We want a benchtop clinical chemistry analyzer for small public hospital labs. It pipettes samples and reagents itself, runs any test on any sample, and also measures sodium, potassium and chloride. These labs buy by tender. Running cost earns points, so apart from reagent, water and detergent nothing may be thrown away per test. Lab staff must also reach cuvettes and pump tubing without tools. We expect 200 machines a year, and I need the works cost below €7,000.

It has to do 180 photometric tests an hour and follow a reaction for up to 10 minutes at 37 °C. Load it with at least 70 sample tubes (13 x 75 mm), 30 of our 35 ml bottles (28.4 mm square, 60 mm high) and a dozen small cups for controls. Doses go from 2 µl of sample to 500 µl of reagent. Some patients are children, so don't leave more than 150 µl behind in a tube.

The space is 1,200 mm of bench, 800 mm deep including the hoses behind, with wall cupboards 850 mm above the bench. It must open for loading under those. Keep it under 80 kg. Supply is 230 V, 300 W at most, and the lab's own computer runs it over RS-232. Nobody may get a hand near moving needles, so opening it has to stop the drives. The tender will ask for IEC 61010-1. How you build it and who makes the parts is up to you.

---

**Twenty seconds a test**

At 180 tests an hour, each test has 20 s. In that time the machine fetches reagent, fetches sample, doses and rinses. The lowest sample must come from within a few millimetres of a tube's floor, so the needle's vertical travel takes much of the cycle. Loads are small: the payload is under a gram of liquid. What sizes the drives is the moving metal.

**One arm or two, gantry or joints**

A second arm would split the work, but it adds a lift, two belt drives and their electronics. With bottle and tube nearly empty, one arm makes plunges of about 92, 92, 48 and 52 mm, each down and up: 568 mm, or 7.1 s at 80 mm/s. That leaves 12.9 s for swings and dosing. The cost aim therefore settles it: one arm.

Turntables with a single-pivot arm would need single rings. Seventy tubes at 20 mm pitch make a circle 446 mm across, and thirty bottles at 33 mm one of 315 mm. With a reaction ring of about 250 mm that is over 1,000 mm side by side, plus two more drives. A gantry puts rails and a beam over open tubes and in the way of the racks.

I choose flat racks under a two-link arm on one column, with links of 110 and 140 mm. The farthest tube lies 245 mm from the column, against 250 mm of reach. The nearest lies 56 mm away, and the elbow's 160° bend reaches in to 53 mm. Reach also shapes the racks. In the second reagent lane a tenth bottle would lie at 249 mm, so that lane's cover opens over nine. The outer lane holds four bottles and 14 control cups.

The straight arm would reach 12 mm past the inside of the hood's front skirt. The elbow therefore changes sides only with the shoulder at least 60° out, which keeps the needle 91 mm or more behind the case front during that change.

**A ring that gives the reaction time**

Reusable cuvettes turn on a ring: dosed at one place, read at another, washed at a third. With 60 places and these station angles, 36 steps lie between dosing and washing, or 12 minutes. A ring of 48 would give 28 whole steps, 9.3 minutes, and fail. Once a cycle the ring also makes a full turn, 2 s at 180°/s, so every cuvette passes the beam.

The cuvettes run in a heated, insulated air channel with 1.6 mm clear on each side. A water bath would need filling and cleaning. The light path is 6 mm. Eight filters and a blank for the dark reading turn in a wheel in front of the photodiode.

Five needle stations empty, wash and dry the cuvettes. Each has its own sprung collar, so every suction needle lands on its floor 1 mm before the stroke ends.

**Drives, axis by axis**

All are open-loop steppers. The ratings are estimates to be tested.

- **Lift:** Tr8 x 4 screw, 100 mm. About 2.3 kg moves, so 23 N against 90 N rated. At 80 mm/s the screw turns at 1,200 rpm, fast for a stepper, so measure its thrust there.
- **Shoulder:** 90:18 teeth. With 0.12 kg at 250 mm and 0.25 kg at 110 mm the inertia is 0.0105 kg m². Reaching 180°/s in 0.1 s takes 0.33 N m, against 0.7. Two 6804 bearings carry the column 25 mm apart; the arm's 0.56 N m puts about 23 N on each, besides the belt's pull.
- **Elbow:** 80:20 teeth, then a 1:1 belt in the upper link, so its motor stays off the arm. 0.12 kg at 140 mm needs 0.10 N m for 240°/s in 0.1 s, against 0.25.
- **Ring:** 120:20 teeth, so one cuvette is exactly 20 full steps. About 0.0036 kg m² takes 0.11 N m, against 1.
- **Wash head:** Tr8 x 8, 45 mm. Five springs push back with about 11 N, against 55.
- **Diluter:** a 1 ml syringe over 60 mm on a Tr8 x 2 screw. One step is 0.17 µl, so 2 µl is 12 steps. At 1 bar the plunger sees 1.7 N plus friction, against 100.
- **Filter wheel:** direct on a 28 mm motor.

A full shoulder step would move the stretched needle 1.6 mm. Sixteenth steps bring that to 0.1 mm, and the dosing port is 6 mm wide.

**One plate for everything that must line up**

Arm, ring, photometer, wash head and diluter stand on one 7.94 mm aluminium plate, 900 x 575 mm, on six spacers above a steel plinth. Small sideways shifts of deck and case then don't move a needle. The arm's post is doweled to the plate, their holes reamed together.

**A case for 200 a year**

Most of the case is laser-cut and bent steel, which needs no tools of its own. The hood is 892 mm wide. An injection mould of that size can't pay at 200 a year, so the shell is vacuum formed in 4 mm ABS, with draft on its sides and front. A cut ledge and a hot-bent skirt are cemented below it.

Injection moulds are kept for two kinds of shape. The case corners curve two ways, which a brake can't fold. The cuvettes come ten to a segment in acrylic, 1,200 segments a year, with 0.6° draft and the gate away from the optical faces. The arm's links and the photometer blocks are milled aluminium, column, spindle and elbow pin are turned stainless, and the three tube guides are printed nylon. Racks and tubs are stainless because they get disinfected.

**A hood that stays where it is left**

With about 6 kg centred 0.3 m from the hinge, the shut hood pulls with 18 N m. Two bought hinges give 14 N m of spring and 7 N m of friction. That leaves friction 4 N m to hold shut and about 1 N m open, so it should hold in any position if the spring's torque stays constant; check its curve. A Hall switch on each side disables the drives once the front has risen about 11 mm.

**Hoses, leads and mains**

One sleeve carries the probe's tube and wires over the arm. From its grip on the shoulder it has 380 mm to the probe; the straight elbow takes 350. Motor leads reach the lift in free loops. The mains cable is sheathed up to a steel cover over both supplies and passes above the hoses at the rear. A rubber kerb keeps deck spills out of the rear tower. Motors, belts, bearings, rails, pumps, valves, syringe, optics and the electrolyte unit are bought.

**Building and servicing it**

Column and elbow pin go in as one bearing, then the shaft, then the other bearing, so an anvil can back each ring and no press force runs through the balls. The plate is filled on the bench and set on the plinth. Deck, arm, tower and hood follow, then the panels. For service, the pump door unlatches and lifts off, and the reaction cover lifts to two thumb screws per segment.

**Check against the brief**

- Space: met. 1,087 mm wide, leaving 113 mm for the mains plug; 691 mm deep over the hose couplings, leaving 109 mm for hoses; 729 mm high open, under 850.
- Mass under 80 kg: met on paper. Its parts add up to 69.7 kg, so it is specified at 70; weigh the first one.
- 180 tests an hour: not shown; swings, ramps, dosing and a rinse between reagent and sample must be fitted into the 12.9 s, then timed.
- 10 minutes: met for time, 12. One turn reads through one filter, so the turns per cycle must be worked out. 37 °C: to be tested.
- Loading: met, with 80 tubes, 33 bottles and 14 control cups.
- Doses: resolution and volume met; accuracy at 2 µl to be tested.
- Left in a tube: to be tested. About 0.13 ml lies below the needle, 2.7 mm above the floor, and another 0.2 mm of height uses up the 150 µl, so the needle must be about 1 mm longer; the lift itself has only 1.2 mm left above the plate. A reagent bottle keeps about 1.2 ml.
- Sodium, potassium, chloride: fitted; accuracy to be tested.
- Nothing else thrown away per test: met for photometric tests; missed for electrolytes, which also use calibrant. The electrodes can't measure without it, so a question to the buyer: may calibrant count as a reagent?
- Tool-free access: met, by latch, loose cover and thumb screws. RS-232: socket and lead fitted; control to be tested.
- 230 V, 300 W: not shown; the supplies give at most 236 W (24 V at 8.8 A, and 25 W), which is about 278 W from the mains at a guessed 85 % efficiency. Measure it; if it is over, the heaters must take turns.
- Drives stop on opening: switches provided, but a cut-off that works without software isn't shown, and not met for the lift until it has its brake; to be tested with IEC 61010-1.
- €7,000: not costed; price the parts list before release. The single arm, the formed hood and the bent sheet serve it.

Some weak spots stay open. Reagents aren't cooled; ask the buyer how long they must keep on board. There is no emergency button, only the hood switches and the mains switch; the IEC 61010-1 risk assessment must settle whether to add one. Ring disc and hub are reamed as a pair and must be replaced as one.

**An arm that could sink onto a hand**

The lift has no brake, so once opening the hood has cut the current, only screw friction and motor detent keep 2.3 kg and the needle off a hand. Before release the lift needs a brake that closes without current, with more room for it than the 15 mm under the motor, and a test has to show that the wash head stays up: its 8 mm lead doesn't lock, so if it sinks it needs a brake too.

design.py (build123d, millimetres) builds the pieces and their assembly, and ends with product, the parts list, where each made piece names the folder of its shop programs. Part 1 of 6:

FILE: design.py
"""Benchtop clinical chemistry analyzer: SCARA pipetting arm, cuvette rotor, wash head"""

import functools
import math

from build123d import *


# ---------------------------------------------------------------- case (origin: front left corner, on the bench)
WIDTH, DEPTH = 1000, 675
SKIN, STEEL, PLATE, FOIL = 1.52, 1.9, 3.04, 0.76  # sheet gauges
STAINLESS = 1.21
FOOT_H, SPACER_H, POST_H = 5, 55, 115
DATUM_T, FRAME_T = 7.94, 4.76
FLOOR = FOOT_H + STEEL
DATUM_UNDER = FLOOR + SPACER_H
DATUM = DATUM_UNDER + DATUM_T
FRAME_UNDER = DATUM + POST_H
FRAME = FRAME_UNDER + FRAME_T
DECK = FRAME + SKIN
CASE_UNDER = 52
PLINTH_X, PLINTH_Y, PLINTH_LIP = 40, 22, 6.5  # set-back of the plinth's walls, and of its flanges' edges
BEND_R = 2
CORNER_R, TOP_R, LOW_R = 40, 12, 3.5  # the case's upright corners, top edge and lower edge
PANEL_TOP, PANEL_FOOT, SEAM = 45, 19, 0.5  # the panels' flanges; half a seam
FRONT_CORNER, REAR_CORNER, MID_SEAM, DOOR_SEAM = 100, 45, 530, 365
CORNER_WALL = 3
PANEL_SCREW = 13.4  # from the outside face to the screws under the case
CLINCH_M3, CLINCH_M4 = 4.2, 5.4  # holes for self-clinching nuts and standoffs
FRONT_LEFT_SCREWS, FRONT_RIGHT_SCREWS = (125, 315, 505), (555, 715, 875)
LEFT_SCREWS, RIGHT_SCREWS, REAR_SCREWS = (390, 605), (125, 365, 605), (80, 360, 640, 920)
FRONT_CORNER_SCREWS = [(75, PANEL_SCREW), (PANEL_SCREW, 75)]
REAR_CORNER_SCREW = 36
REAR_CORNER_SCREWS = [(PANEL_SCREW, REAR_CORNER_SCREW), (REAR_CORNER_SCREW, PANEL_SCREW)]
TOP_SCREW, FRONT_TOP_SCREWS = 36, (352, 756)  # from the outside face to the screws in the panels' tops, which lie outside deck and tower; x on the front panels
RIGHT_TOP_SCREWS, REAR_TOP_SCREWS, LEFT_TOP_SCREWS = (150, 350, 550), (62, WIDTH - 62), LEFT_SCREWS
DOOR_PIN_X, DOOR_PIN_Y, DOOR_FOOT = 27, (135, 330), (24, 20)  # the pump door's feet (wide, high) drop over two studs in the plinth
VENT_X, VENT_Z, VENT_PITCH, VENTS, VENT_SLOT = 160, 30, 8.8, 15, (3, 32)
INTAKES = 56  # slots in the plinth's right wall and in its rear wall, through which the fans draw
SIDE_VENT_Y, SIDE_VENT_Z, SIDE_VENT_PITCH, SIDE_VENTS = 614, 84, 10, 8
INLET_AT, INLET_SIZE, INLET_CUT, INLET_SCREW = (545, 113), (84, 64), (62, 52), 37  # y, z
PULL_AT, PULL_CUT = (24, 232), (15, 36)
PULL_DEEP, PAWL, KEEPER_X, KEEPER_W = 14, 2, 14, 24  # the pull's pawl reaches under a tongue of the deck frame
LAMPS_AT, LAMPS_SIZE, LAMP_PITCH = (788, 126), (112, 26), 28  # the oval status window: x, z
FAN_X, FAN_Z, FAN_PITCH, FAN_HOLE = (330, 720), 118, 71.5, 4.3
FAN_SCREW_D, FAN_SCREW_LONG = 4.8, 9.5  # it cuts its own thread in the fan's plain hole
PORT_X, PORT_Z = (110, 140, 170, 870, 895, 920), 105  # water, detergent; waste from well, bath, dryer and suction needles
SERIAL_AT, TANKS_AT, SERIAL_PITCH, TANKS_PITCH = (820, 120), (235, 130), 25, 33.3  # D-sub 9 to the computer, D-sub 15 to the cans' float switches
FEET = [(x, y) for x in (85, WIDTH - 85) for y in (85, 590)]
SPACERS = FEET + [(545, 110), (400, 470)]
POSTS = [(x, y) for x in (58, WIDTH - 58) for y in (60, 495, 615)] + [(545, 60), (545, 470)]
DATUM_EDGE, FRAME_EDGE = 50, 30
FLOOR_COVERS, FLOOR_OPENING, FLOOR_COVER_SIZE = [(332, 340, 90), (700, 262, 0)], (220, 110), (250, 140)  # under the arm's and the rotor's belts
FLOOR_COVER_SCREWS = [(x, y) for x in (-100, 100) for y in (-63, 63)]
BOND_X, BOND_Y, BOND_Z = (200, 600, 300, 610, 87), 68, 90  # each panel's earth strap: along the panel, in to the datum plate, up to the stud

# ---------------------------------------------------------------- rear tower and hood
TOWER_X, TOWER_Y, TOWER_BACK, TOWER_Z = 79, 513, 662, 335
PIVOT_Y, PIVOT_Z, HOOD_OPEN = 596, 347, 44
RIDGE_HALF, RIDGE_Z = 11, 365  # the roof over the hinges
TOWER_EAVE = RIDGE_Z - (TOWER_BACK - PIVOT_Y - RIDGE_HALF)
TOWER_FOOT_SCREWS, TOWER_BACK_SCREWS, TOWER_FLANGE, TOWER_SCREW, END_T = (540, 612), (215, 285), 25, 17, 2.66
TOWER_WAY, KERB, COVER_FLANGE = (115, WIDTH - 115, 530, 616), (4, 8), 15  # the deck's opening into the tower, the kerb round it (wide, high), the rear cover's flanges
HATCH = (137, WIDTH - 137, 202, 317)  # service panel in the tower's front: x, x, z, z
HATCH_SCREWS = [(x, z) for x in (147, 382, 618, 853) for z in (210, 309)]
HINGE_D, HINGE_LONG, HINGE_HUB, HINGE_PCD, HINGE_FLANGE = 28, 90, 22, 14, 3
HINGE_STUDS = [(-15, -22), (15, -22)]
HOOD_STOP_R, HOOD_STOP_ANGLE, HOOD_STOP_D = 80, 205, 8
HOOD_MAGNET, HOOD_SENSOR = (-68, -95), (-65, -97.5)  # each switch lies under its magnet's rim, and lets go when the hood's front has risen 11 mm
# The hood's origin is the middle of its hinge line; it is drawn shut.
HOOD_T, HOOD_TOP, HOOD_EDGE = 4, 36, -128
HOOD_HALF, HOOD_NOSE = 446, 572
HOOD_DRAFT, NOSE_LEAN, NOSE_R, HOOD_R = 4, 10, 85, 36
ROUTER_TILT = 40  # the window's opening and the top's rear edge are cut square to this slope
HOOD_TAIL = [(40 - (HOOD_TOP + 1) * math.tan(math.radians(ROUTER_TILT)), HOOD_TOP + 1), (40, 0), (14, -66), (-66, HOOD_EDGE - 1)]  # the side walls' rear edge: y, z
SKIRT_T, SKIRT_HALF, SKIRT_NOSE, SKIRT_END, SKIRT_R = 3, 426, 551, -96, 26
HOOD_RIM = DECK - PIVOT_Z
EAR_FOOT, EAR_TIP, EAR_GLIDE = -66, [(-22, -106), (-30, -95)], (-77, -146)  # the skirt runs on behind the trim, up into the shell: y, z
TRIM_H, TRIM_LIP, TRIM_BASE = 13, 3, 3
WINDOW_HALF, WINDOW_BACK, WINDOW_CHIN = 318, -108, 36  # to the middle of the seal; chin: its length down the nose
WINDOW_BACK_R, WINDOW_CHIN_R, WINDOW_T = 60, 35, 4
SEAL_HALF, SEAL_LIP, SEAL_WEB = 8, 4.5, 2.5
CHEEK_X, CHEEK_T = 423.5, 4.76  # the hood's hinge plates
BEAM_Y, BEAM_H, BEAM_T, BEAM_R = (-96, -48), 35, 3.04, 4
BEAM_TAPE, HOOD_BLOCK, HOOD_BLOCK_Y, HOOD_BLOCK_SCREWS, HOOD_BLOCK_TAP = (790, 32, 2.3), 32, -92, (8, 24), 9.5  # between the hood and its frame
CAP_D, CAP_X, CAP_T, CAP_HOLE, CAP_RECESS = 70, 440, 9, 40, 5.2

# ---------------------------------------------------------------- electrolyte module on the right side
MODULE_X, MODULE_Y, MODULE_TOP, MODULE_UNDER = (950, 1078), (102, 600), 296, 70
MODULE_T, MODULE_NOSE, MODULE_DRAFT = 2.5, (34, 44), 3
MODULE_SCREWS = [(y, z) for y in (119, 583) for z in (95, 160)]
MODULE_PULL, TAPE, GROMMET_AT = (1014, 223), 0.14, (440, 120)
MODULE_PEGS = [(960.5, 112.5), (960.5, 589.5), (1067.5, 115), (1067.5, 587)]  # inside the lid's rim

# ---------------------------------------------------------------- racks
REAGENT_X, REAGENT_PITCH, REAGENT_RACKS = 142, 42, 4
REAGENT_Y, BOTTLE_PITCH, REAGENT_HOLE = 383, 33, 11
CONTROL_X, CONTROL_Y, CONTROL_PITCH, CONTROLS = 8, 385, 17, 7
COVER_Y = (55, 438)
COVER_KEY, COVER_KEYS = (6, 4), (-10, 0, 10, 10)  # a notch in each cover's rear end takes a tongue of the deck
SAMPLE_X, SAMPLE_PITCH, SAMPLE_RACKS = 388, 26, 5
SAMPLE_Y, TUBE_PITCH, TUBES = 100, 20, 16
SAMPLE_COVER, SAMPLE_KEY_Y = (365, 526, 55, 432), 165
KNOBS, KNOB = [(x, y) for x in (371, 519) for y in (87, 245, 403)], (8, 5.5)  # the sample cover is lifted by them: diameter, height
RACK_Y = (66, 425)
TRAY_POST_H, TRAY_POST_Y, TRAY_H, STAINLESS_R = 40, (76, 415), 79.5, 1.3  # the trays stand on posts and reach up to the covers
TRAY_FLOOR = DATUM + TRAY_POST_H + STAINLESS  # where the racks stand
REAGENT_TRAY_X, SAMPLE_TRAY_X = (119.5, 290.4), (373.5, 506.4)
TRAY_PLAY, RACK_PLAY, COMB_Z = 0.4, 0.7, (40, 60)  # round a tray in the deck frame; beyond the racks' ends; the combs above a tray's underside
RACK_H, RACK_GAP, BOTTLE_WINDOW, TUBE_SEAT = 50, 0.5, 29, 7
TONGUE_LONG, TONGUES, CONTROL_TONGUE = 3, (12, 5), 10  # a rack's front and rear tongue find its lane, and that one way round only
NOTCH_PLAY, NOTCH_FLARE = 0.5, 2.2  # each side of a tongue
GRIP_H, REAGENT_GRIP, SAMPLE_GRIP, FINGER = 27, 60, 22, 16
WELL_AT, WELL_SIZE, WELL_DEEP, WELL_FLOOR, WELL_PITCH = (332, 106), (44, 78), 45, 12, 18
CUP_AT, CUP_D, CUP_DEEP = (330, 217), 16, 50
CLEANER_AT, CLEANER_DEEP = (103, 292), 8
CELL_BOX, CELL_SCREWS, CELL_SINK = (-20, 20, -45, 7), [(0, -35), (0, -5)], 6.8  # the electrolytes' flow cell, about the cup's axis
CARRIER_HALF, CARRIER_NOSE, CARRIER_FRONT, CARRIER_STOP, CARRIER_SCREW = 30, 22, -185, -21, (0, -151)  # the cell's slide, about the same axis
DECK_SCREWS = [(300, 57), (345, 57), (WIDTH - 100, 70), (100, 470), (578, 425)]
LID_BOX, LID_T = (582, 830, 54, 326), 3  # the reaction cover
HEX_AT, HEX_R, HEX_H, HEX_TURN, HEX_SCREW = (678, 118), 54, 7, 12, (42, -98)  # the screw: radius, angle

# ---------------------------------------------------------------- arm
COLUMN_AT, COLUMN_D, COLUMN_TOP = (332, 286), 25.4, 319
UPPER_ARM, FOREARM = 110, 140
SHOULDER_POSE, FOREARM_POSE = -90, 18  # directions from +x
LIFT_DOWN, LIFT_UP, SHOULDER_SWING, ELBOW_BEND = 82, 18, 110, 160
TRAVEL_LIFT, FLIP_SWING = 10, 60  # the probe travels this high; the elbow changes side only with the shoulder this far out, so the probe stays behind y = 75
COLLAR_R, COLLAR_LONG, COLLAR_H = 24, 68, 31
COLLAR_SCREWS = [(0, 36), (0, 72)]
HUB_Z, HUB_D, LINK_UNDER, LINK_TOP, LINK_HALF = 297, 34, 313, 334, 14
LINK_POCKET, LINK_TAIL, LID_SCREWS, LINK_LID_T = 11.7, 30, (34, 78), 2.28
ELBOW_Z, FOREARM_Z, PIN_D = 305, 293, 12
PROBE_TIP, PROBE_BOSS_Z, PROBE_SEAT, PROBE_BOARD_Z = 197, 279, 301, 309
PROBE_CRASH, PROBE_GUIDE, HOLDER_Z, HOLDER_D = 3, 8.5, 265, 6
PROBE_D, PROBE_BORE, PROBE_POINT, PROBE_NUT = 1.2, 0.6, (0.8, 6), (5.5, 8)  # the ground point: diameter, length; the nut: across flats, high
STEM_D, STEM_BORE, STEM_THREAD, STEM_SEAL = 3, 0.8, 4, 1.2
BOARD_NUT_H, FITTING_GAP, FITTING_H = 1.5, 0.8, 9  # the line's fitting stays clear of the level board's nut, and so bears on its seal
CUT_OUT, CUT_OUT_Y = (13.5, 5.4, 2.4), 5.9  # the preheater's thermal cut-out, under the roof of the probe's cap
SPRING_SEAT = 289
LINE_D, LINE_AT, LINE_RISE, LINE_BEND, LINE_RUN = 5, (338, 449), 26, 48, 30  # the green line and its guide on the deck
SHOULDER_GUIDE = [(16, 6), (-62, 15)]  # the line's way over the shoulder: x, z above the lid
CARRIAGE_Z, CARRIAGE_H, MOTOR_FLOOR, MOTOR_ROOF = 117.5, 32, 4, 26
CARRIAGE_SIDE, CARRIAGE_RIGHT, CARRIAGE_END = -18.5, 36, 152
LUG_Z, LUG_T, LIFT_AT = 35.5, 6, (23, 180)
RAIL_Y, RAIL_Z, SLIDER_Z, SLIDER_WALL = 64, 108, 22.5, 5
JOURNAL_D, SHAFT_D, PULLEY_SPACER, SHIM = 20, 8, 2.6, 0.5
TIGHT, PIN_HOLE, FLAT = 0.012, 2.97, 0.7  # bearing seats, M7; for pressed pins 3 m6; depth of the set screws' flats
SHOE_X, SHOE_TRAVEL, MOTOR_SLIDE, WASHER_T = 56, 7, 2, 1.6  # the link belt's tensioner; how far the large motors slide each way; the heavy washers
DOWEL_D, DOWEL_LONG, DOWEL_SLIP, DOWEL_R, STOP_DEEP = 3, 12, 3.03, 20.5, 6.5  # a dowel at this radius in each wheel clocks its vane; the shoulder's meets two stop pins
VANE_R, VANE_NOTCH_R, FORK_R, HOME_PIN_AT = 39, 34, 40, (29, 118)
# The widths of notch, tooth, notch and so on round a vane's rim, in steps of 0.8 degrees. No three in a row come twice, so any 14.5 degrees of rim tell the angle.
VANE_CODE = "55353335544232435325552352254322234222424455443545243444253453555332244343343354523525223424233323245432334552534445425245325422"
ARM_POST_T, ARM_POST_EAR, ARM_POST_DOWEL = 9.525, 26, 34
RAIL_DOWELS, SLIDER_DOWELS = (-50, 50), (10, 28)  # rail and slider are pushed against two dowels each before they are screwed down
BELT_PITCH, BELT_W = 2, 6
SHOULDER_BELT, ELBOW_BELT, LINK_BELT, ROTOR_BELT = (90, 18, 178), (80, 20, 118), (30, 30, 140), (120, 20, 200)  # teeth: wheel, pinion, belt
SHOULDER_MOTOR_ANGLE, ELBOW_MOTOR_ANGLE = 87, 78.5

# ---------------------------------------------------------------- rotor, wash head, diluter
ROTOR_AT, CUVETTE_R, CUVETTES = (655, 262), 110, 60
DOSE_ANGLE, PORT_D = 198, 20
HOUSING_H, HOUSING_SPIGOT, HOUSING_PCD, SPINDLE_D = 80, 4, 54, 15
DISC_Z, DISC_R, DISC_PCD = 175.3, 104.5, 36
CUVETTE_IN, CUVETTE_WALL, CUVETTE_H = (6, 5), 1.35, 32.5  # light path 6
SEGMENTS, SEGMENT_START, SEGMENT_R, SEGMENT_T, SEGMENT_GAP = 6, 3, (88, 119), 2, 0.3  # the first one's angle; its flange's radii and thickness; degrees between two
SEGMENT_SCREW, SEGMENT_PEG, PEG_D, PEG_H = (94, 17), (96, 24), 3, 2.5  # radius, and angle each side of a segment's middle
BATH_POST_H, BATH_TOP, BATH_INNER, BATH_OUTER, BATH_FOAM = 70, 177, 101, 116, 6
BATH_INNER_TOP, HEATER_Z = DISC_Z - 1.5, 157
BATH_FLOOR = DATUM + BATH_POST_H + FRAME_T
BATH_POST_ANGLES, BATH_DRAIN = (60, 180, 300), (CUVETTE_R, 0)
ROTOR_PULLEY_Z, TIMING_R, TIMING_SLOT, FORK_SLIDE = 60, 49, 0.8, 1
BEAM_Z, BEAM_D, FILTER_R, FILTER_D, FILTER_PLACES = 154, 3.2, 25, 12.7, 9
FILTER_HUB_D, FILTER_HUB_TOP, FILTER_SCREW_Z = 14, 11, 8
LAMP_Y, LAMP_LONG, FILTER_BOX_Y, FILTER_BOX_T = 97, 38, 173, 12.7
LAMP_SCREWS, FILTER_BOX_SCREWS = (8, 30), (-26, 26)
FILTER_COVER_SCREWS = [(x, z) for x in (-32, 32) for z in (-31, 31)]
AMPLIFIER_SCREWS = [(-20, 34), (20, 34)]
WASH_AT, WASH_STROKE, WASH_RODS, WASH_POSTS = (684, 404), 45, 34, 50
WASH_ANGLES, DRY_ANGLE, NEEDLE_PAIR, NEEDLE_D = (54, 60, 66, 72), 78, 1.4, 1.6
HEAD_Z, HEAD_H, HEAD_LID, HEAD_FLOOR, ROD_TOP = 266, 28, 6.35, 18, 282
HEAD_OUTLINE = [(-44, 11, 4), (-44, -36, 4), (-24, -61, 4), (44, -61, 4), (44, 11, 4)]
HEAD_DRAIN = (17, -18)  # where the wash tubes leave
NEEDLE_TIP, FILL_TIP, NEEDLE_MITRE, NEEDLE_GIVE = 193.2, 216, 10, 2.5  # the suction needles land on the cuvettes' floors 1 mm before the stroke ends
SEAT_Z, SEAT_D, COLLAR_FLOOR, NEEDLE_SPRING = 8, 9, 3, (6.8, 0.5)  # each station's sprung collar in its seat; the spring: diameter, wire
RETAINER, RETAINER_SCREWS = (-14, 40.5, -57.5, -28), [(-2, -50), (32, -35)]
DRYING_TIP, TIP_BORE, TIP_LEAD_IN, TIP_LIFT = (5.5, 4.5, 14), NEEDLE_D + 0.05, 0.8, 0.4  # it is bonded to its needle with epoxy
YOKE_Z, YOKE_T, GUIDE_POST_H, GUIDE_H, GUIDE_SEAT, WASH_PIN_X = 128, 10, 80, 32, 13, -19
WASH_PLATE, ROD_SEAT = (-52, 50, -68, 14), 10.03
WASH_PLATE_SCREWS = [(-45, -30), (43, -22)]
DILUTER_AT, DILUTER_STROKE, DILUTER_BACK, SYRINGE_Y = (200, 570), 60, 30, -22
SHELF_Z, SHELF_T, DILUTER_RAIL_Z, VALVE_Z, DILUTER_PIN = 118, 8, 147, 242, (10, -27)
SYRINGE_PORT_DEEP = 6  # flat-bottomed 1/4-28 port

# ---------------------------------------------------------------- fluidics and electrics
PUMP_X, PUMP_Y, PUMP_Z, PUMP_PITCH = 66, (150, 225, 300), 125, 48.5
PUMP_FOOT_SCREWS = [(80, y) for y in (113, 187.5, 262.5, 337)]
PUMP_SCREWS = [(y + side * PUMP_PITCH / 2, PUMP_Z) for y in PUMP_Y for side in (-1, 1)]
MANIFOLD_AT, MANIFOLD_PITCH, MANIFOLD_INLETS, MANIFOLD_OUTLETS = (82, 415), 100, (15, -30), (30, 0, -30)
VACUUM_AT, VACUUM_PITCH, WATER_HEATER_AT, WATER_HEATER_PITCH = [(785, 320), (785, 372)], 42, (805, 424), 36  # vacuum pumps: suction needles, dryer
LUG_H = 3  # their feet are screwed down from above, and they come out through the right side
SUPPLY_AT, LAMP_SUPPLY_AT, EARTH_AT = (560, 555), (760, 555), (90, 520)
SHROUD, SHROUD_H, SHROUD_T, SHROUD_FOOT = (425, 827, 488, 618), 45, 0.91, 15  # the supplies' cover: x, x, y, y
SHROUD_SCREWS = [(x, y) for x in (SHROUD[0] - 9, SHROUD[1] + 9) for y in (540, 596)]  # a driver reaches them through the tower
SUPPLY_PLATE_T, SUPPLY_AIR = 2.28, [((36, 100), (694, SUPPLY_AT[1])), ((16, 100), (440, SUPPLY_AT[1]))]  # the air ways under the cover: size, place
SUPPLY_SCREWS = [(x, y) for x in (-75, 75) for y in (-25, 25)]
LAMP_SUPPLY_SCREWS, LAMP_SUPPLY_THREAD = [(-27.5, 0), (27.5, 0)], 2  # a screw that enters deeper can touch live parts
CONTROLLER_AT, CONTROLLER_SIZE = (470, 250), (240, 96)  # x, z on the tower's rear cover
PUMP_BOARD_AT, PUMP_BOARD_SIZE, PUMP_BOARD_POST, BOARD_STAND = (720, 250), (190, 80), (0, -7), 10
AMPLIFIER_SIZE, LEVEL_BOARD_SIZE, BOARD_T, BOARD_POST_H = (50, 30), (23, 17), 1.6, 8
MOTORS = ("diluter", "lift", "shoulder", "elbow", "filter", "wash", "rotor")
INPUTS = ("hood left", "diluter home", "lift home", "shoulder home", "elbow home", "level", "rotor home", "wash home", "photometer", "serial", "link", "hood right")
LOADS = ("pump 1", "pump 2", "pump 3", "manifold", "valve", "heater", "preheater", "fan 1", "fan 2", "vacuum 1", "vacuum 2", "water heater")
CONTROLLER_PLUGS = {**{name: (24 * k - 100, -33) for k, name in enumerate(MOTORS)}, **{name: (18 * k - 97, 33) for k, name in enumerate(INPUTS)}, "controller supply": (92, -33)}
PUMP_BOARD_PLUGS = {**{name: (14 * k - 77, -30) for k, name in enumerate(LOADS)}, "link in": (-68, 30), "tanks": (-46, 30), "lamps": (-10, 30), "electrodes": (12, 30), "pump supply": (55, 30)}
AMPLIFIER_PLUG, LEVEL_PLUG_X = (-14, -9), 7.8

CUT = Mode.SUBTRACT
UP, DOWN = (0, 0, 1), (0, 0, -1)
LOW = (Align.CENTER, Align.CENTER, Align.MIN)
FRONT_VIEW, SIDE_VIEW = Plane.XZ, Plane.YZ  # sketches in x, z (normal -y) and in y, z (normal +x)


# ================================================================ features
def polar(r, degrees, centre=(0, 0)):
    return centre[0] + r * math.cos(math.radians(degrees)), centre[1] + r * math.sin(math.radians(degrees))


def around(centre, points):
    return [(centre[0] + x, centre[1] + y) for x, y in points]


def square(pitch, centre=(0, 0)):
    return around(centre, [(x * pitch / 2, y * pitch / 2) for x in (-1, 1) for y in (-1, 1)])


def circle_of(r, count, start=0, centre=(0, 0)):
    return [polar(r, start + k * 360 / count, centre) for k in range(count)]


def tan(degrees):
    return math.tan(math.radians(degrees))


def outline(corners, plane=Plane.XY):
    """A sketch through corners (u, v), each rounded by a third number if it has one."""
    with BuildSketch(plane) as sketch:
        with BuildLine():
            ends = []
            for k, corner in enumerate(corners):
                at, radius = Vector(*corner[:2]), corner[2] if len(corner) > 2 else 0
                back, on = ((Vector(*corners[(k + step) % len(corners)][:2]) - at).normalized() for step in (-1, 1))
                half = math.acos(max(-1, min(1, back.dot(on)))) / 2
                ends.append((at + back * (radius / math.tan(half)), at + on * (radius / math.tan(half))))
                if radius:
                    ThreePointArc(ends[-1][0], at + (back + on).normalized() * (radius / math.sin(half) - radius), ends[-1][1])
            for (_, start), (end, _) in zip(ends, ends[1:] + ends[:1]):
                if (end - start).length > 1e-6:
                    Line(start, end)
        make_face()
    return sketch.sketch


def prism(corners, start, end, plane=Plane.XY, mode=Mode.ADD):
    """An outline extruded from start to end along the plane's normal."""
    extrude(outline(corners, plane.offset(start)), amount=end - start, dir=plane.z_dir, mode=mode)


def block(u0, u1, v0, v1, start, end, r=0, plane=Plane.XY, mode=Mode.ADD):
    prism([(u0, v0, r), (u1, v0, r), (u1, v1, r), (u0, v1, r)], start, end, plane, mode)


def pads(size, places, start, end, r=0, plane=Plane.XY, mode=Mode.ADD):
    """Rectangles of one size with round corners (slots, if r is half their width) at the places (u, v) or (u, v, angle)."""
    shape = outline([(u * size[0] / 2, v * size[1] / 2, r) for u, v in ((-1, -1), (1, -1), (1, 1), (-1, 1))]).face()
    faces = [plane.offset(start) * Location((p[0], p[1], 0), p[2] if len(p) > 2 else 0) * shape for p in places]
    extrude(faces, amount=end - start, dir=plane.z_dir, mode=mode)


def rounds(d, places, start, end, plane=Plane.XY, mode=Mode.ADD):
    with Locations(*[plane.location * Location((u, v, min(start, end))) for u, v in places]):
        Cylinder(d / 2, abs(end - start), align=LOW, mode=mode)


def holes(d, places, start, end, plane=Plane.XY):
    rounds(d, places, start, end, plane, CUT)


def windows(size, places, start, end, r=0, plane=Plane.XY):
    pads(size, places, start, end, r, plane, CUT)


def sinks(d, places, top, deep, way=1):
    """90 degree countersinks or lead-ins, d across at the face; way is -1 on an underside."""
    with Locations(*[Location((x, y, top), (180 if way > 0 else 0, 0, 0)) for x, y in places]):
        Cone(d / 2, d / 2 - deep, deep, align=LOW, mode=CUT)


def turned(profile, mode=Mode.ADD):
    """A profile of (diameter, z) revolved about z."""
    revolve(outline([(p[0] / 2, *p[1:]) for p in profile], Plane.XZ), Axis.Z, mode=mode)


def folded(path, t, start, end, plane):
    """Bent sheet: path is one face of it, as (u, v) with the inner radius at each bend; the metal lies to its left."""
    near, far = [], []
    for k, corner in enumerate(path):
        at = Vector(*corner[:2])
        ways = [(Vector(*b[:2]) - Vector(*a[:2])).normalized() for a, b in zip(path, path[1:])][max(k - 1, 0):k + 1]
        left = [Vector(-w.Y, w.X) for w in ways]
        shifted = at + (left[0] + left[-1]) * (t / (1 + left[0].dot(left[-1])))
        radii = (0, 0) if len(ways) == 1 else (corner[2] + t, corner[2]) if ways[0].cross(ways[1]).Z > 0 else (corner[2], corner[2] + t)
        near.append((at.X, at.Y, radii[0]))
        far.append((shifted.X, shifted.Y, radii[1]))
    prism(near + far[::-1], start, end, plane)


def belt_centres(wheel, pinion, teeth):
    """Distance between the axes of two pulleys for an endless belt of that many teeth."""
    big, small, c = wheel * BELT_PITCH / (2 * math.pi), pinion * BELT_PITCH / (2 * math.pi), teeth * BELT_PITCH / 4
    for _ in range(20):
        a = math.asin((big - small) / c)
        c = (teeth * BELT_PITCH - big * (math.pi + 2 * a) - small * (math.pi - 2 * a)) / (2 * math.cos(a))
    return c


SHOULDER_MOTOR = polar(belt_centres(*SHOULDER_BELT), SHOULDER_MOTOR_ANGLE)
ELBOW_MOTOR = polar(belt_centres(*ELBOW_BELT), ELBOW_MOTOR_ANGLE)
ROTOR_MOTOR = polar(belt_centres(*ROTOR_BELT), 0, ROTOR_AT)
ELBOW_AT = polar(UPPER_ARM, SHOULDER_POSE, COLUMN_AT)
DOSE_AT = polar(CUVETTE_R, DOSE_ANGLE, ROTOR_AT)
LIFT_MOTOR = around(COLUMN_AT, [LIFT_AT])[0]
NEMA17_PITCH, NEMA23_PITCH, NEMA11_PITCH, NUT_PCD = 31, 47.14, 23, 16
RAIL_LONG, RAIL_PITCH, RAIL_H, SLIDER_PITCH, SLIDER_THREAD = 150, 25, 13, 20, 3.5  # miniature rail, size 12
RAIL_HOLES = [(k - 2.5) * RAIL_PITCH for k in range(6)]
FORK_HOLES, GATE_HOLES = [(-8.5, -2.5), (8.5, -2.5)], [(-9.5, 0), (9.5, 0)]
ARM_POST_X = COLUMN_AT[0] + CARRIAGE_SIDE - RAIL_H
ARM_POST_SCREWS = [(ARM_POST_X - ARM_POST_T / 2, COLUMN_AT[1] + RAIL_Y + y) for y in (-ARM_POST_EAR, ARM_POST_EAR)]
ARM_POST_DOWELS = [(ARM_POST_X - ARM_POST_T / 2, COLUMN_AT[1] + RAIL_Y + y) for y in (-ARM_POST_DOWEL, ARM_POST_DOWEL)]
RAIL_STOPS, SLIDER_STOPS = [(-6 - DOWEL_D / 2, RAIL_Z + z) for z in RAIL_DOWELS], [(RAIL_Y - 13.5 - DOWEL_D / 2, z) for z in SLIDER_DOWELS]
WHEEL_DOWEL = (0, -DOWEL_R)  # opposite the wheel's set screw
SHOULDER_STOPS = [polar(DOWEL_R, SHOULDER_POSE - 90 + side * (SHOULDER_SWING + 2 * math.degrees(math.asin(DOWEL_D / 2 / DOWEL_R)))) for side in (-1, 1)]
PIN_SCREW_ANGLE = FOREARM_POSE - SHOULDER_POSE + 180  # the side of the elbow pin's flats, in the upper arm
LIFT_GATE = around(COLUMN_AT, [HOME_PIN_AT])[0]
LIFT_GATE_SCREWS = [(LIFT_GATE[0], LIFT_GATE[1] + u) for u, _ in GATE_HOLES]
DILUTER_GATE = around(DILUTER_AT, [DILUTER_PIN])[0]
ROTOR_FORK = polar(TIMING_R + 1, 180, ROTOR_AT)
ROTOR_FORK_SCREWS = [(ROTOR_FORK[0] + v, ROTOR_FORK[1] + u) for u, v in FORK_HOLES]
BATH_POSTS = [polar(CUVETTE_R, a, ROTOR_AT) for a in BATH_POST_ANGLES]
GUIDE_POSTS = around(WASH_AT, [(-WASH_POSTS, 2), (WASH_POSTS, 2)])
STATIONS = [(*polar(r, a, (ROTOR_AT[0] - WASH_AT[0], ROTOR_AT[1] - WASH_AT[1])), a) for r, a in [(CUVETTE_R, a) for a in WASH_ANGLES] + [(CUVETTE_R - NEEDLE_PAIR, DRY_ANGLE)]]  # each collar: x, y, angle
SUCTION_NEEDLES, FILL_NEEDLES = ([polar(side * NEEDLE_PAIR, a, (x, y)) for x, y, a in STATIONS] for side in (1, -1))  # the dryer has a pin in place of a fill needle
VACUUM_SCREWS = [(x, y + side * VACUUM_PITCH / 2) for x, y in VACUUM_AT for side in (-1, 1)]
WATER_HEATER_SCREWS = around(WATER_HEATER_AT, [(0, -WATER_HEATER_PITCH / 2), (0, WATER_HEATER_PITCH / 2)])
MAIN_SUPPLY_HOLES, LAMP_SUPPLY_HOLES = around(SUPPLY_AT, SUPPLY_SCREWS), around(LAMP_SUPPLY_AT, LAMP_SUPPLY_SCREWS)
CARRIER_DOWELS = around(CUP_AT, [(side * (CARRIER_NOSE + 0.2 + DOWEL_D / 2), CARRIER_STOP + DOWEL_D / 2) for side in (-1, 1)])
DISC_SCREWS, DISC_DOWELS = circle_of(DISC_PCD / 2 + 1, 3, 90), circle_of(DOWEL_R, 2)
SEGMENT_ANGLES = [SEGMENT_START + k * 360 / SEGMENTS for k in range(SEGMENTS)]
SEGMENT_SCREWS = [polar(SEGMENT_SCREW[0], a + side * SEGMENT_SCREW[1]) for a in SEGMENT_ANGLES for side in (-1, 1)]
REAGENT_RACK_X = [REAGENT_X + k * REAGENT_PITCH for k in range(REAGENT_RACKS)]
SAMPLE_RACK_X = [SAMPLE_X + k * SAMPLE_PITCH for k in range(SAMPLE_RACKS)]
TRAY_Y = (RACK_Y[0] - RACK_PLAY - PLATE, RACK_Y[1] + RACK_PLAY + PLATE)  # between a tray's end walls
BAYS = [(x0 - TRAY_PLAY, x1 + TRAY_PLAY, TRAY_Y[0] - STAINLESS - TRAY_PLAY, TRAY_Y[1] + STAINLESS + TRAY_PLAY) for x0, x1 in (REAGENT_TRAY_X, SAMPLE_TRAY_X)]
DOOR_PINS = [(DOOR_PIN_X, y) for y in DOOR_PIN_Y]
KEEPER_Y = PULL_AT[1] + PULL_CUT[1] / 2 + 1
HEX_SCREW_AT = polar(HEX_SCREW[0], HEX_SCREW[1] + HEX_TURN, HEX_AT)
LINE_SCREWS = around(LINE_AT, [(0, -17), (0, 17)])
TOWER_SCREWS = [(x, y) for x in (TOWER_X + TOWER_SCREW, WIDTH - TOWER_X - TOWER_SCREW) for y in TOWER_FOOT_SCREWS]


def tray_posts(lanes):
    """Between the two outer lanes on each side."""
    return [(sum(two) / 2, y) for two in (lanes[:2], lanes[-2:]) for y in TRAY_POST_Y]


def board_holes(size):
    return [(x * (size[0] / 2 - 5), y * (size[1] / 2 - 5)) for x in (-1, 1) for y in (-1, 1)] + ([(0, y * (size[1] / 2 - 5)) for y in (-1, 1)] if size[0] > 200 else [PUMP_BOARD_POST])


def corner_places():
    """Front left, front right, rear right, rear left."""
    return [Location((x, y, 0), turn) for x, y, turn in ((0, 0, 0), (WIDTH, 0, 90), (WIDTH, DEPTH, 180), (0, DEPTH, 270))]


BONDS = [corner_places()[k] * Pos(x, 0) for k, x in zip((0, 0, 1, 2, 3), BOND_X)]  # front left, front right, right, rear and left panel
BOND_SCREWS = [tuple((bond * Pos(0, BOND_Y)).position)[:2] for bond in BONDS]
TOP_SCREWS = ([(x, TOP_SCREW) for x in FRONT_TOP_SCREWS] + [(WIDTH - TOP_SCREW, y) for y in RIGHT_TOP_SCREWS] + [(x, DEPTH - TOP_SCREW) for x in REAR_TOP_SCREWS]
              + [(TOP_SCREW, y) for y in LEFT_TOP_SCREWS])
TRAY_POSTS = tray_posts(REAGENT_RACK_X) + tray_posts(SAMPLE_RACK_X)
FLOOR_SCREWS = [tuple((Location((x, y, 0), turn) * Pos(*p)).position)[:2] for x, y, turn in FLOOR_COVERS for p in FLOOR_COVER_SCREWS]
CORNER_SCREWS = [p for x, y in FRONT_CORNER_SCREWS for p in ((x, y), (WIDTH - x, y))] + [(x, DEPTH - REAR_CORNER_SCREW) for x in (PANEL_SCREW, WIDTH - PANEL_SCREW)]
MANIFOLD_SCREWS = around(MANIFOLD_AT, [(0, -MANIFOLD_PITCH / 2), (0, MANIFOLD_PITCH / 2)])
DATUM_SCREWS = ([(ROTOR_AT[0], LAMP_Y + y) for y in LAMP_SCREWS] + [(ROTOR_AT[0] + x, FILTER_BOX_Y + FILTER_BOX_T / 2) for x in FILTER_BOX_SCREWS]
                + around(DILUTER_AT, [(x, DILUTER_BACK + ARM_POST_T / 2) for x in (-16, 16)]))  # from below
BOARD_SCREWS = around(CONTROLLER_AT, board_holes(CONTROLLER_SIZE)) + around(PUMP_BOARD_AT, board_holes(PUMP_BOARD_SIZE))
ELECTRODE_AT = (1038, 300)
ELECTRODE_SCREWS = around(ELECTRODE_AT, [(x, y) for x in (-18, 18) for y in (-70, 70)])
CASE_SCREWS = ([(x, PANEL_SCREW) for x in FRONT_LEFT_SCREWS + FRONT_RIGHT_SCREWS] + [(x, DEPTH - PANEL_SCREW) for x in REAR_SCREWS]
               + [(PANEL_SCREW, y) for y in LEFT_SCREWS] + [(WIDTH - PANEL_SCREW, y) for y in RIGHT_SCREWS])


# ================================================================ chassis
def make_plinth():
    lip, inset = CASE_UNDER + SKIN, STEEL + BEND_R + 0.3
    with BuildPart() as plinth:
        for edge, size, other, across, plane, way in ((PLINTH_Y, DEPTH, PLINTH_X, WIDTH, SIDE_VIEW, 1), (PLINTH_X, WIDTH, PLINTH_Y, DEPTH, FRONT_VIEW, -1)):
            hat = [(PLINTH_LIP, lip), (edge, lip, BEND_R), (edge, FOOT_H, BEND_R), (size - edge, FOOT_H, BEND_R), (size - edge, lip, BEND_R), (size - PLINTH_LIP, lip)]
            folded(hat, STEEL, way * (other + inset), way * (across - other - inset), plane)
        for y in (PLINTH_Y, DEPTH - PLINTH_Y - STEEL):  # the long walls close the corners
            block(PLINTH_X, WIDTH - PLINTH_X, y, y + STEEL, FOOT_H + inset + 1, lip - BEND_R - 1)
        windows(VENT_SLOT, [(VENT_X + k * VENT_PITCH, VENT_Z) for k in range(VENTS)], -PLINTH_Y - STEEL, -PLINTH_Y, 1.5, FRONT_VIEW)
        for middle, wall, plane in ((WIDTH / 2, PLINTH_Y - DEPTH, FRONT_VIEW), (DEPTH / 2, WIDTH - PLINTH_X - STEEL, SIDE_VIEW)):
            windows(VENT_SLOT, [(middle + (k - (INTAKES - 1) / 2) * VENT_PITCH, VENT_Z) for k in range(INTAKES)], wall, wall + STEEL, 1.5, plane)
        block(-5, PANEL_FOOT + 1.5, FRONT_CORNER - 1, DOOR_SEAM + 1, lip, lip + STEEL, 2, mode=CUT)  # the pump door's lower edge lifts past
        holes(4, DOOR_PINS, lip, lip + STEEL)  # self-clinching studs M4
        holes(5.5, SPACERS, FOOT_H, FLOOR)
        holes(CLINCH_M4, CASE_SCREWS + CORNER_SCREWS, lip, lip + STEEL)
        windows(FLOOR_OPENING, FLOOR_COVERS, FOOT_H, FLOOR, 10)
        holes(CLINCH_M3, FLOOR_SCREWS, FOOT_H, FLOOR)
    return plinth.part


def make_floor_cover():
    with BuildPart() as cover:
        pads(FLOOR_COVER_SIZE, [(0, 0)], 0, SKIN, 6)
        holes(3.4, FLOOR_COVER_SCREWS, 0, SKIN)
    return cover.part


def make_datum_plate():
    """Every mechanism stands on this one plate."""
    cx, cy = COLUMN_AT
    with BuildPart() as plate:
        block(DATUM_EDGE, WIDTH - DATUM_EDGE, DATUM_EDGE, DEPTH - DATUM_EDGE, 0, DATUM_T, 6)
        through = (0, DATUM_T)
        block(ARM_POST_X + 0.5, cx + 41, cy - 60, cy + CARRIAGE_END + 2.5, *through, 4, mode=CUT)  # the arm's carriage dips through
        holes(2 * VANE_R + 3, [COLUMN_AT], *through)
        block(ARM_POST_X - 13, cx, cy + SHOULDER_MOTOR[1] - 12, cy + SHOULDER_MOTOR[1] + 12, *through, 4, mode=CUT)  # the shoulder motor's plug
        block(ARM_POST_X - ARM_POST_T - 0.5, cx, cy + RAIL_Y - 18.5, cy + RAIL_Y + 18.5, *through, 1, mode=CUT)
        windows((90, 300), [(205, 240), (444, 240)], *through, 12)  # air ways
        windows((70, 300), [(875, 280)], *through, 12)
        for size, at in SUPPLY_AIR:
            windows(size, [at], *through, 8)
        windows((90, 24), [(560, 440), (330, 560), (780, 470)], *through, 12)  # cable ways
        holes(23, [LIFT_MOTOR, WASH_AT, DILUTER_AT], *through)  # NEMA 17 pilots; the nuts pass too
        holes(3.4, [p for at in (LIFT_MOTOR, WASH_AT, DILUTER_AT) for p in square(NEMA17_PITCH, at)], *through)
        windows((38.5 + 2 * MOTOR_SLIDE, 38.5), [ROTOR_MOTOR], *through, 19.25)  # NEMA 23 pilot and screws, with room to tighten the belt
        holes(4 + 2 * MOTOR_SLIDE, square(NEMA23_PITCH, ROTOR_MOTOR), *through)
        holes(PIN_HOLE, ARM_POST_DOWELS + CARRIER_DOWELS, *through)
        holes(38.2, [ROTOR_AT], *through)
        holes(5.5, SPACERS, *through)
        holes(4.5, DATUM_SCREWS, *through)
        holes(10, MAIN_SUPPLY_HOLES + LAMP_SUPPLY_HOLES, *through)  # for the screw heads under the supplies' plate
        holes(4, POSTS + BATH_POSTS + GUIDE_POSTS + TRAY_POSTS + ARM_POST_SCREWS + SHROUD_SCREWS + around(CUP_AT, [CARRIER_SCREW])
              + circle_of(HOUSING_PCD / 2, 3, 90, ROTOR_AT) + PUMP_FOOT_SCREWS + MANIFOLD_SCREWS + BOND_SCREWS + [EARTH_AT], *through)  # M4
        holes(3, ROTOR_FORK_SCREWS + around(DILUTER_GATE, GATE_HOLES) + VACUUM_SCREWS + WATER_HEATER_SCREWS, *through)  # M3
    return plate.part


def deck_openings(t, margin):
    """What deck and frame both let through."""
    holes(40, [COLUMN_AT], 0, t)  # a new shoulder belt passes down round the column
    holes(10.5, [LINE_AT], 0, t)
    holes(CUP_D + 0.3 + margin, [CUP_AT, CLEANER_AT], 0, t)
    holes(10.3 + margin, [DOSE_AT], 0, t)
    windows((WELL_SIZE[0] - 5.6 + margin, WELL_SIZE[1] - 5.6 + margin), [WELL_AT], 0, t, 9.2)
    block(WASH_AT[0] - 41, WASH_AT[0] + 42, WASH_AT[1] - 10, WASH_AT[1] + 10, 0, t, 5, mode=CUT)
    block(WASH_AT[0] - 14, WASH_AT[0] + 42, WASH_AT[1] - 60, WASH_AT[1] - 28, 0, t, 5, mode=CUT)
    block(WASH_AT[0] + 5, WASH_AT[0] + 29, WASH_AT[1] - 40, WASH_AT[1], 0, t, mode=CUT)
    block(*TOWER_WAY, 0, t, 10, mode=CUT)

def make_deck_frame():
    """Carries the deck, the covers and the top edges of panels and corners."""
    with BuildPart() as frame:
        block(FRAME_EDGE, WIDTH - FRAME_EDGE, FRAME_EDGE, DEPTH - FRAME_EDGE, 0, FRAME_T, CORNER_R - FRAME_EDGE)
        deck_openings(FRAME_T, 0.6)
        for bay in BAYS:
            block(*bay, 0, FRAME_T, 1, mode=CUT)
        block(LID_BOX[0] + 8, LID_BOX[1] - 8, LID_BOX[2] + 8, LID_BOX[3] - 8, 0, FRAME_T, 8, mode=CUT)
        block(FRAME_EDGE - 1, PULL_AT[0] + 12, PULL_AT[1] - 26, KEEPER_Y, 0, FRAME_T, mode=CUT)  # the pump door's pull, and the tongue that its pawl catches under
        prism([(KEEPER_X, KEEPER_Y, 2), (FRAME_EDGE, KEEPER_Y), (FRAME_EDGE, KEEPER_Y + KEEPER_W), (KEEPER_X, KEEPER_Y + KEEPER_W, 2)], 0, FRAME_T)
        windows((26, 340), [(75, 260)], 0, FRAME_T, 10)
        windows((80, 380), [(895, 290)], 0, FRAME_T, 10)
        windows((170, 55), [(205, 472), (450, 477), (720, 475)], 0, FRAME_T, 10)
        holes(4.5, POSTS, 0, FRAME_T)
        sinks(9, POSTS, FRAME_T, 2.25)
        holes(4, TOWER_SCREWS + around(COLUMN_AT, COLLAR_SCREWS), 0, FRAME_T)  # M4
        holes(3, DECK_SCREWS + TOP_SCREWS + LINE_SCREWS + LIFT_GATE_SCREWS + around(WASH_AT, WASH_PLATE_SCREWS), 0, FRAME_T)  # M3
    return frame.part


def make_deck():
    edge = PANEL_TOP + SEAM
    with BuildPart() as deck:
        block(edge, WIDTH - edge, edge, DEPTH - edge, 0, SKIN)
        deck_openings(SKIN, 0)
        block(REAGENT_X - REAGENT_PITCH / 2 - 0.3, REAGENT_X + (REAGENT_RACKS - 0.5) * REAGENT_PITCH + 0.3, COVER_Y[0] - 0.5, COVER_Y[1] + 0.5, 0, SKIN, 1, mode=CUT)
        block(*BAYS[0], 0, SKIN, 1, mode=CUT)  # the reagent tray lifts out
        for x0, x1, y0, y1, r in ((*SAMPLE_COVER, 2.5), (*LID_BOX, 12.5)):
            block(x0 - 0.5, x1 + 0.5, y0 - 0.5, y1 + 0.5, 0, SKIN, r, mode=CUT)
        pads((COVER_KEY[0] - 0.6, 2 * COVER_KEY[1] - 0.6), [(x + key, COVER_Y[1]) for x, key in zip(REAGENT_RACK_X, COVER_KEYS)] + [(SAMPLE_COVER[1], SAMPLE_KEY_Y, 90)], 0, SKIN, 1)
        holes(4.5, TOWER_SCREWS + around(COLUMN_AT, COLLAR_SCREWS), 0, SKIN)
        holes(3.4, DECK_SCREWS + LINE_SCREWS + around(WASH_AT, WASH_PLATE_SCREWS), 0, SKIN)
    return deck.part


def make_kerb():
    """Keeps spills on the deck from running into the tower."""
    (x0, x1, y0, y1), (wide, high) = TOWER_WAY, KERB
    with BuildPart() as kerb:
        block(x0 - wide, x1 + wide, y0 - wide, y1 + wide, 0, high, 10 + wide)
        block(*TOWER_WAY, 0, high, 10, mode=CUT)
    return kerb.part


# ================================================================ case
def panel(start, end, screws=(), top_screws=()):
    """A length of the case's wall along x, its outside at y = 0. It is screwed under the plinth's flange and onto the deck frame, both from outside."""
    folded([(PANEL_TOP - SEAM, DECK), (0, DECK, TOP_R - SKIN), (0, CASE_UNDER, LOW_R - SKIN), (PANEL_FOOT, CASE_UNDER)], SKIN, start + SEAM, end - SEAM, SIDE_VIEW)
    if screws:
        holes(4.5, [(x, PANEL_SCREW) for x in screws], CASE_UNDER, CASE_UNDER + SKIN)
        holes(3.4, [(x, TOP_SCREW) for x in top_screws], FRAME, DECK)


def make_pump_door():
    """Lifts off without a tool, and lays the three pump heads bare. Its x runs from the rear of the case to the front."""
    with BuildPart() as door:
        panel(DEPTH - DOOR_SEAM, DEPTH - FRONT_CORNER)
        windows(PULL_CUT[::-1], [(DEPTH - PULL_AT[1], PULL_AT[0])], FRAME, DECK, 1)
    return door.part


def make_door_foot():
    """Spot-welded into the door, whose outside is y = 0."""
    (wide, high), under = DOOR_FOOT, CASE_UNDER + SKIN + STEEL + 0.5
    with BuildPart() as foot:
        folded([(SKIN, under + high), (SKIN, under, BEND_R), (DOOR_PIN_X + 7, under)], STEEL, -wide / 2, wide / 2, SIDE_VIEW)
        holes(4.6, [(0, DOOR_PIN_X)], under, under + STEEL)
    return foot.part


def make_front_panel_left():
    with BuildPart() as front:
        panel(FRONT_CORNER, MID_SEAM, FRONT_LEFT_SCREWS, FRONT_TOP_SCREWS[:1])
    return front.part


def make_front_panel_right():
    with BuildPart() as front:
        panel(MID_SEAM, WIDTH - FRONT_CORNER, FRONT_RIGHT_SCREWS, FRONT_TOP_SCREWS[1:])
        windows((LAMPS_SIZE[0] + 0.3, LAMPS_SIZE[1] + 0.3), [LAMPS_AT], -SKIN, 0, LAMPS_SIZE[1] / 2 + 0.15, FRONT_VIEW)
    return front.part


def make_side_panel_left():
    """Its x runs from the rear of the case to the front."""
    inlet = (DEPTH - INLET_AT[0], INLET_AT[1])
    with BuildPart() as side:
        panel(REAR_CORNER, DEPTH - DOOR_SEAM, [DEPTH - y for y in LEFT_SCREWS], [DEPTH - y for y in LEFT_TOP_SCREWS])
        windows(INLET_CUT, [inlet], -SKIN, 0, 2, FRONT_VIEW)
        holes(CLINCH_M3, around(inlet, [(-INLET_SCREW, 0), (INLET_SCREW, 0)]), -SKIN, 0, FRONT_VIEW)
        windows((20, 3), [(DEPTH - SIDE_VENT_Y, SIDE_VENT_Z + k * SIDE_VENT_PITCH) for k in range(SIDE_VENTS)], -SKIN, 0, 1.5, FRONT_VIEW)
    return side.part


def make_side_panel_right():
    with BuildPart() as side:
        panel(FRONT_CORNER, DEPTH - REAR_CORNER, RIGHT_SCREWS, RIGHT_TOP_SCREWS)
        holes(3.4, MODULE_SCREWS, -SKIN, 0, FRONT_VIEW)
        holes(16, [GROMMET_AT], -SKIN, 0, FRONT_VIEW)  # the module's tubes and cables
    return side.part


def jack_screws(pitch):
    return [(-pitch / 2, 0), (pitch / 2, 0)]


def make_rear_panel():
    """Its x runs from the right of the case to the left."""
    with BuildPart() as rear:
        panel(REAR_CORNER, WIDTH - REAR_CORNER, REAR_SCREWS, REAR_TOP_SCREWS)
        for x in (TOWER_X, WIDTH - TOWER_X - TOWER_FLANGE):  # the tower's feet don't pinch it
            block(x - 0.5, x + TOWER_FLANGE + 0.5, DEPTH - TOWER_BACK + 7, PANEL_TOP + 5, FRAME, DECK, 1, mode=CUT)
        for x in FAN_X:
            holes(FAN_SCREW_D + 0.5, square(FAN_PITCH, (WIDTH - x, FAN_Z)), -SKIN, 0, FRONT_VIEW)
            for row in range(-4, 5):
                windows((2 * round(math.sqrt(38**2 - (8 * row)**2)), 5), [(WIDTH - x, FAN_Z + 8 * row)], -SKIN, 0, 2.5, FRONT_VIEW)
        holes(10.3, [(WIDTH - x, PORT_Z) for x in PORT_X], -SKIN, 0, FRONT_VIEW)
        for (x, z), pitch in ((SERIAL_AT, SERIAL_PITCH), (TANKS_AT, TANKS_PITCH)):
            windows((pitch - 6.5, 10), [(WIDTH - x, z)], -SKIN, 0, 2, FRONT_VIEW)
            holes(3.2, around((WIDTH - x, z), jack_screws(pitch)), -SKIN, 0, FRONT_VIEW)
    return rear.part


def corner_plan(inset, z):
    return outline([(inset, inset, max(CORNER_R - inset, 1)), (200, inset), (200, 200), (inset, 200)], Plane.XY.offset(z))


def corner_body(inset=0, under=CASE_UNDER):
    with BuildPart() as body:
        extrude(corner_plan(inset, under), amount=DECK - inset - under, dir=UP)
        fillet([e for e in body.edges().group_by(Axis.Z)[-1] if max(e.center().X, e.center().Y) < 199], TOP_R - inset)
        if not inset:
            fillet([e for e in body.edges().group_by(Axis.Z)[0] if max(e.center().X, e.center().Y) < 199], LOW_R)
    return body.part


def corner(leg, screws):
    """Its floor is screwed under the plinth's flanges, and its top rests on the deck frame; both have draft inside."""
    floor, ceiling = CASE_UNDER + SKIN + 0.06, DECK - CORNER_WALL
    outside, inside = corner_body(), corner_body(CORNER_WALL, floor)
    with BuildPart() as piece:
        add(outside)
        add(inside, mode=CUT)
        loft([corner_plan(CORNER_WALL, floor), corner_plan(PANEL_FOOT + 1, floor - (PANEL_FOOT + 1 - CORNER_WALL) * tan(1))], ruled=True, mode=CUT)
        loft([corner_plan(TOP_R, ceiling), corner_plan(FRAME_EDGE, FRAME), corner_plan(PANEL_TOP + 1, FRAME + (PANEL_TOP + 1 - FRAME_EDGE) * tan(1))], ruled=True, mode=CUT)
        block(-1, leg - SEAM, -1, leg - SEAM, 0, 200, mode=Mode.INTERSECT)
        block(PANEL_TOP - SEAM, 200, PANEL_TOP - SEAM, 200, 100, 200, mode=CUT)
        block(PANEL_FOOT, 200, PANEL_FOOT, 200, 0, 100, CORNER_R - PANEL_FOOT, mode=CUT)
        holes(4.5, screws, 0, 100)
    return piece.part


def make_front_corner():
    return corner(FRONT_CORNER, FRONT_CORNER_SCREWS)


def make_rear_corner():
    return corner(REAR_CORNER, REAR_CORNER_SCREWS)


def make_status_window():
    """Smoked insert over three lamps; z points out of the case."""
    with BuildPart() as insert:
        pads(LAMPS_SIZE, [(0, 0)], -SKIN, 0.8, LAMPS_SIZE[1] / 2)
        pads((LAMPS_SIZE[0] + 8, LAMPS_SIZE[1] + 8), [(0, 0)], -8, -SKIN, LAMPS_SIZE[1] / 2 + 4)
        holes(5.1, [(k * LAMP_PITCH, 0) for k in (-1, 0, 1)], -8, 0.8)
    return insert.part


# ================================================================ rear tower
def roof(inset=0):
    """The tower's section from the foot of its front wall to its rear eave: y, z."""
    slant = inset * tan(22.5)
    return [(TOWER_Y + inset, DECK), (TOWER_Y + inset, TOWER_Z - inset), (PIVOT_Y - RIDGE_HALF - (RIDGE_Z - TOWER_Z) + slant, TOWER_Z - inset),
            (PIVOT_Y - RIDGE_HALF + slant, RIDGE_Z - inset), (PIVOT_Y + RIDGE_HALF - slant, RIDGE_Z - inset), (TOWER_BACK - inset, TOWER_EAVE - slant)]


def make_tower_shell():
    with BuildPart() as shell:
        folded([(*p, BEND_R) for p in roof()[::-1]], SKIN, TOWER_X, WIDTH - TOWER_X, SIDE_VIEW)
        block(HATCH[0] + 18, HATCH[1] - 18, HATCH[2] + 16, HATCH[3] - 16, -TOWER_Y - SKIN, -TOWER_Y, 6, FRONT_VIEW, CUT)
        holes(CLINCH_M3, HATCH_SCREWS, -TOWER_Y - SKIN, -TOWER_Y, FRONT_VIEW)
    return shell.part


def make_service_panel():
    with BuildPart() as hatch:
        block(*HATCH, 0, SKIN, 4)
        holes(3.4, HATCH_SCREWS, 0, SKIN)
    return hatch.part


def make_tower_end_left():
    """Its outside lies at x = 0; it is welded into the shell."""
    back, bend = TOWER_BACK - SKIN, 2 * END_T + 0.5
    front, ledge, foot, ridge_front, ridge_back, eave = roof(SKIN)
    with BuildPart() as end:
        prism([(front[0], DECK + bend), (*ledge, BEND_R), (*foot, BEND_R + SKIN), (*ridge_front, BEND_R), (*ridge_back, BEND_R), (back - bend, eave[1] + bend), (back - bend, DECK + bend)], 0, END_T, SIDE_VIEW)
        folded([(0, DECK + 10), (0, DECK, END_T + 0.5), (TOWER_FLANGE, DECK)], END_T, -front[0] - 1, -back + bend + 1, FRONT_VIEW)
        folded([(TOWER_FLANGE, back), (0, back, END_T + 0.5), (0, back - 10)], END_T, DECK + bend + 1, TOWER_EAVE - 5, Plane.XY)
        holes(4.5, [(TOWER_SCREW, y) for y in TOWER_FOOT_SCREWS], DECK, DECK + END_T)
        holes(CLINCH_M4, [(TOWER_SCREW, z) for z in TOWER_BACK_SCREWS], -back, -back + END_T, FRONT_VIEW)
        holes(HINGE_HUB + 1, [(PIVOT_Y, PIVOT_Z)], 0, END_T, SIDE_VIEW)
        holes(8.3, around((PIVOT_Y, PIVOT_Z), [HOOD_SENSOR, polar(HOOD_STOP_R, HOOD_STOP_ANGLE)]), 0, END_T, SIDE_VIEW)
        holes(4, around((PIVOT_Y, PIVOT_Z), HINGE_STUDS), 0, END_T, SIDE_VIEW)  # self-clinching studs M4
    return end.part


def make_tower_end_right():
    left = make_tower_end_left()
    with BuildPart() as end:
        add(left)
        mirror(about=Plane.YZ, mode=Mode.REPLACE)
    return end.part


def make_tower_cover():
    """Closes the tower's rear and carries the boards, stiffened by a flange along its top and bottom edges."""
    low, high, start, bend = DECK + 0.5, TOWER_EAVE - 3, TOWER_X + TOWER_FLANGE + 3, SKIN + BEND_R
    with BuildPart() as cover:
        folded([(low, COVER_FLANGE), (low, 0, BEND_R), (high, 0, BEND_R), (high, COVER_FLANGE)], SKIN, start, WIDTH - start, SIDE_VIEW)
        block(TOWER_X, WIDTH - TOWER_X, low + bend + 1, high - bend - 1, 0, SKIN)
        for x0, x1 in ((TOWER_X, start - 2), (WIDTH - start + 2, WIDTH - TOWER_X)):
            block(x0, x1, low, high, 0, SKIN)
        holes(4.5, [(x, z) for x in (TOWER_X + TOWER_SCREW, WIDTH - TOWER_X - TOWER_SCREW) for z in TOWER_BACK_SCREWS], 0, SKIN)
        holes(CLINCH_M3, BOARD_SCREWS, 0, SKIN)
        windows((4, 60), [(x, CONTROLLER_AT[1]) for x in range(260, 330, 10)], 0, SKIN, 2)
    return cover.part


# ================================================================ hood
def nose_line(inset, z):
    """y of the hood's leaning front at the height z, inset from its outside."""
    return -HOOD_NOSE + (z - HOOD_EDGE) * tan(NOSE_LEAN) + inset / math.cos(math.radians(NOSE_LEAN))


def hood_body(inset=0, under=HOOD_EDGE, back=60):
    """All that lies within the hood's outside, less inset."""
    top = HOOD_TOP - inset
    half = lambda z: HOOD_HALF - (z - HOOD_EDGE) * tan(HOOD_DRAFT) - inset / math.cos(math.radians(HOOD_DRAFT))
    with BuildPart() as body:
        prism([(back, under - 30), (back, top), (nose_line(inset, top), top, NOSE_R - inset), (nose_line(inset, under - 30), under - 30)], -500, 500, SIDE_VIEW)
        prism([(-half(under - 40), under - 40), (half(under - 40), under - 40), (half(top + 9), top + 9), (-half(top + 9), top + 9)], -back - 10, 700, FRONT_VIEW, Mode.INTERSECT)
        fillet([e for e in body.edges() if abs(e.center().X) > 400 and e.center().Z > under - 29 and e.center().Y < back - 1], HOOD_R - inset)
        split(bisect_by=Plane.XY.offset(under))
    return body.part


NOSE_CENTRE = (nose_line(NOSE_R, HOOD_TOP - NOSE_R), HOOD_TOP - NOSE_R)  # y, z
CHIN = Plane((0, *polar(NOSE_R, 180 - NOSE_LEAN, NOSE_CENTRE)), (1, 0, 0), (0, *polar(1, 180 - NOSE_LEAN)))  # on the nose, where its flat begins
ROUTER_VIEW = Plane((0, 0, 0), (1, 0, 0), (0, *polar(1, 90 + ROUTER_TILT)))
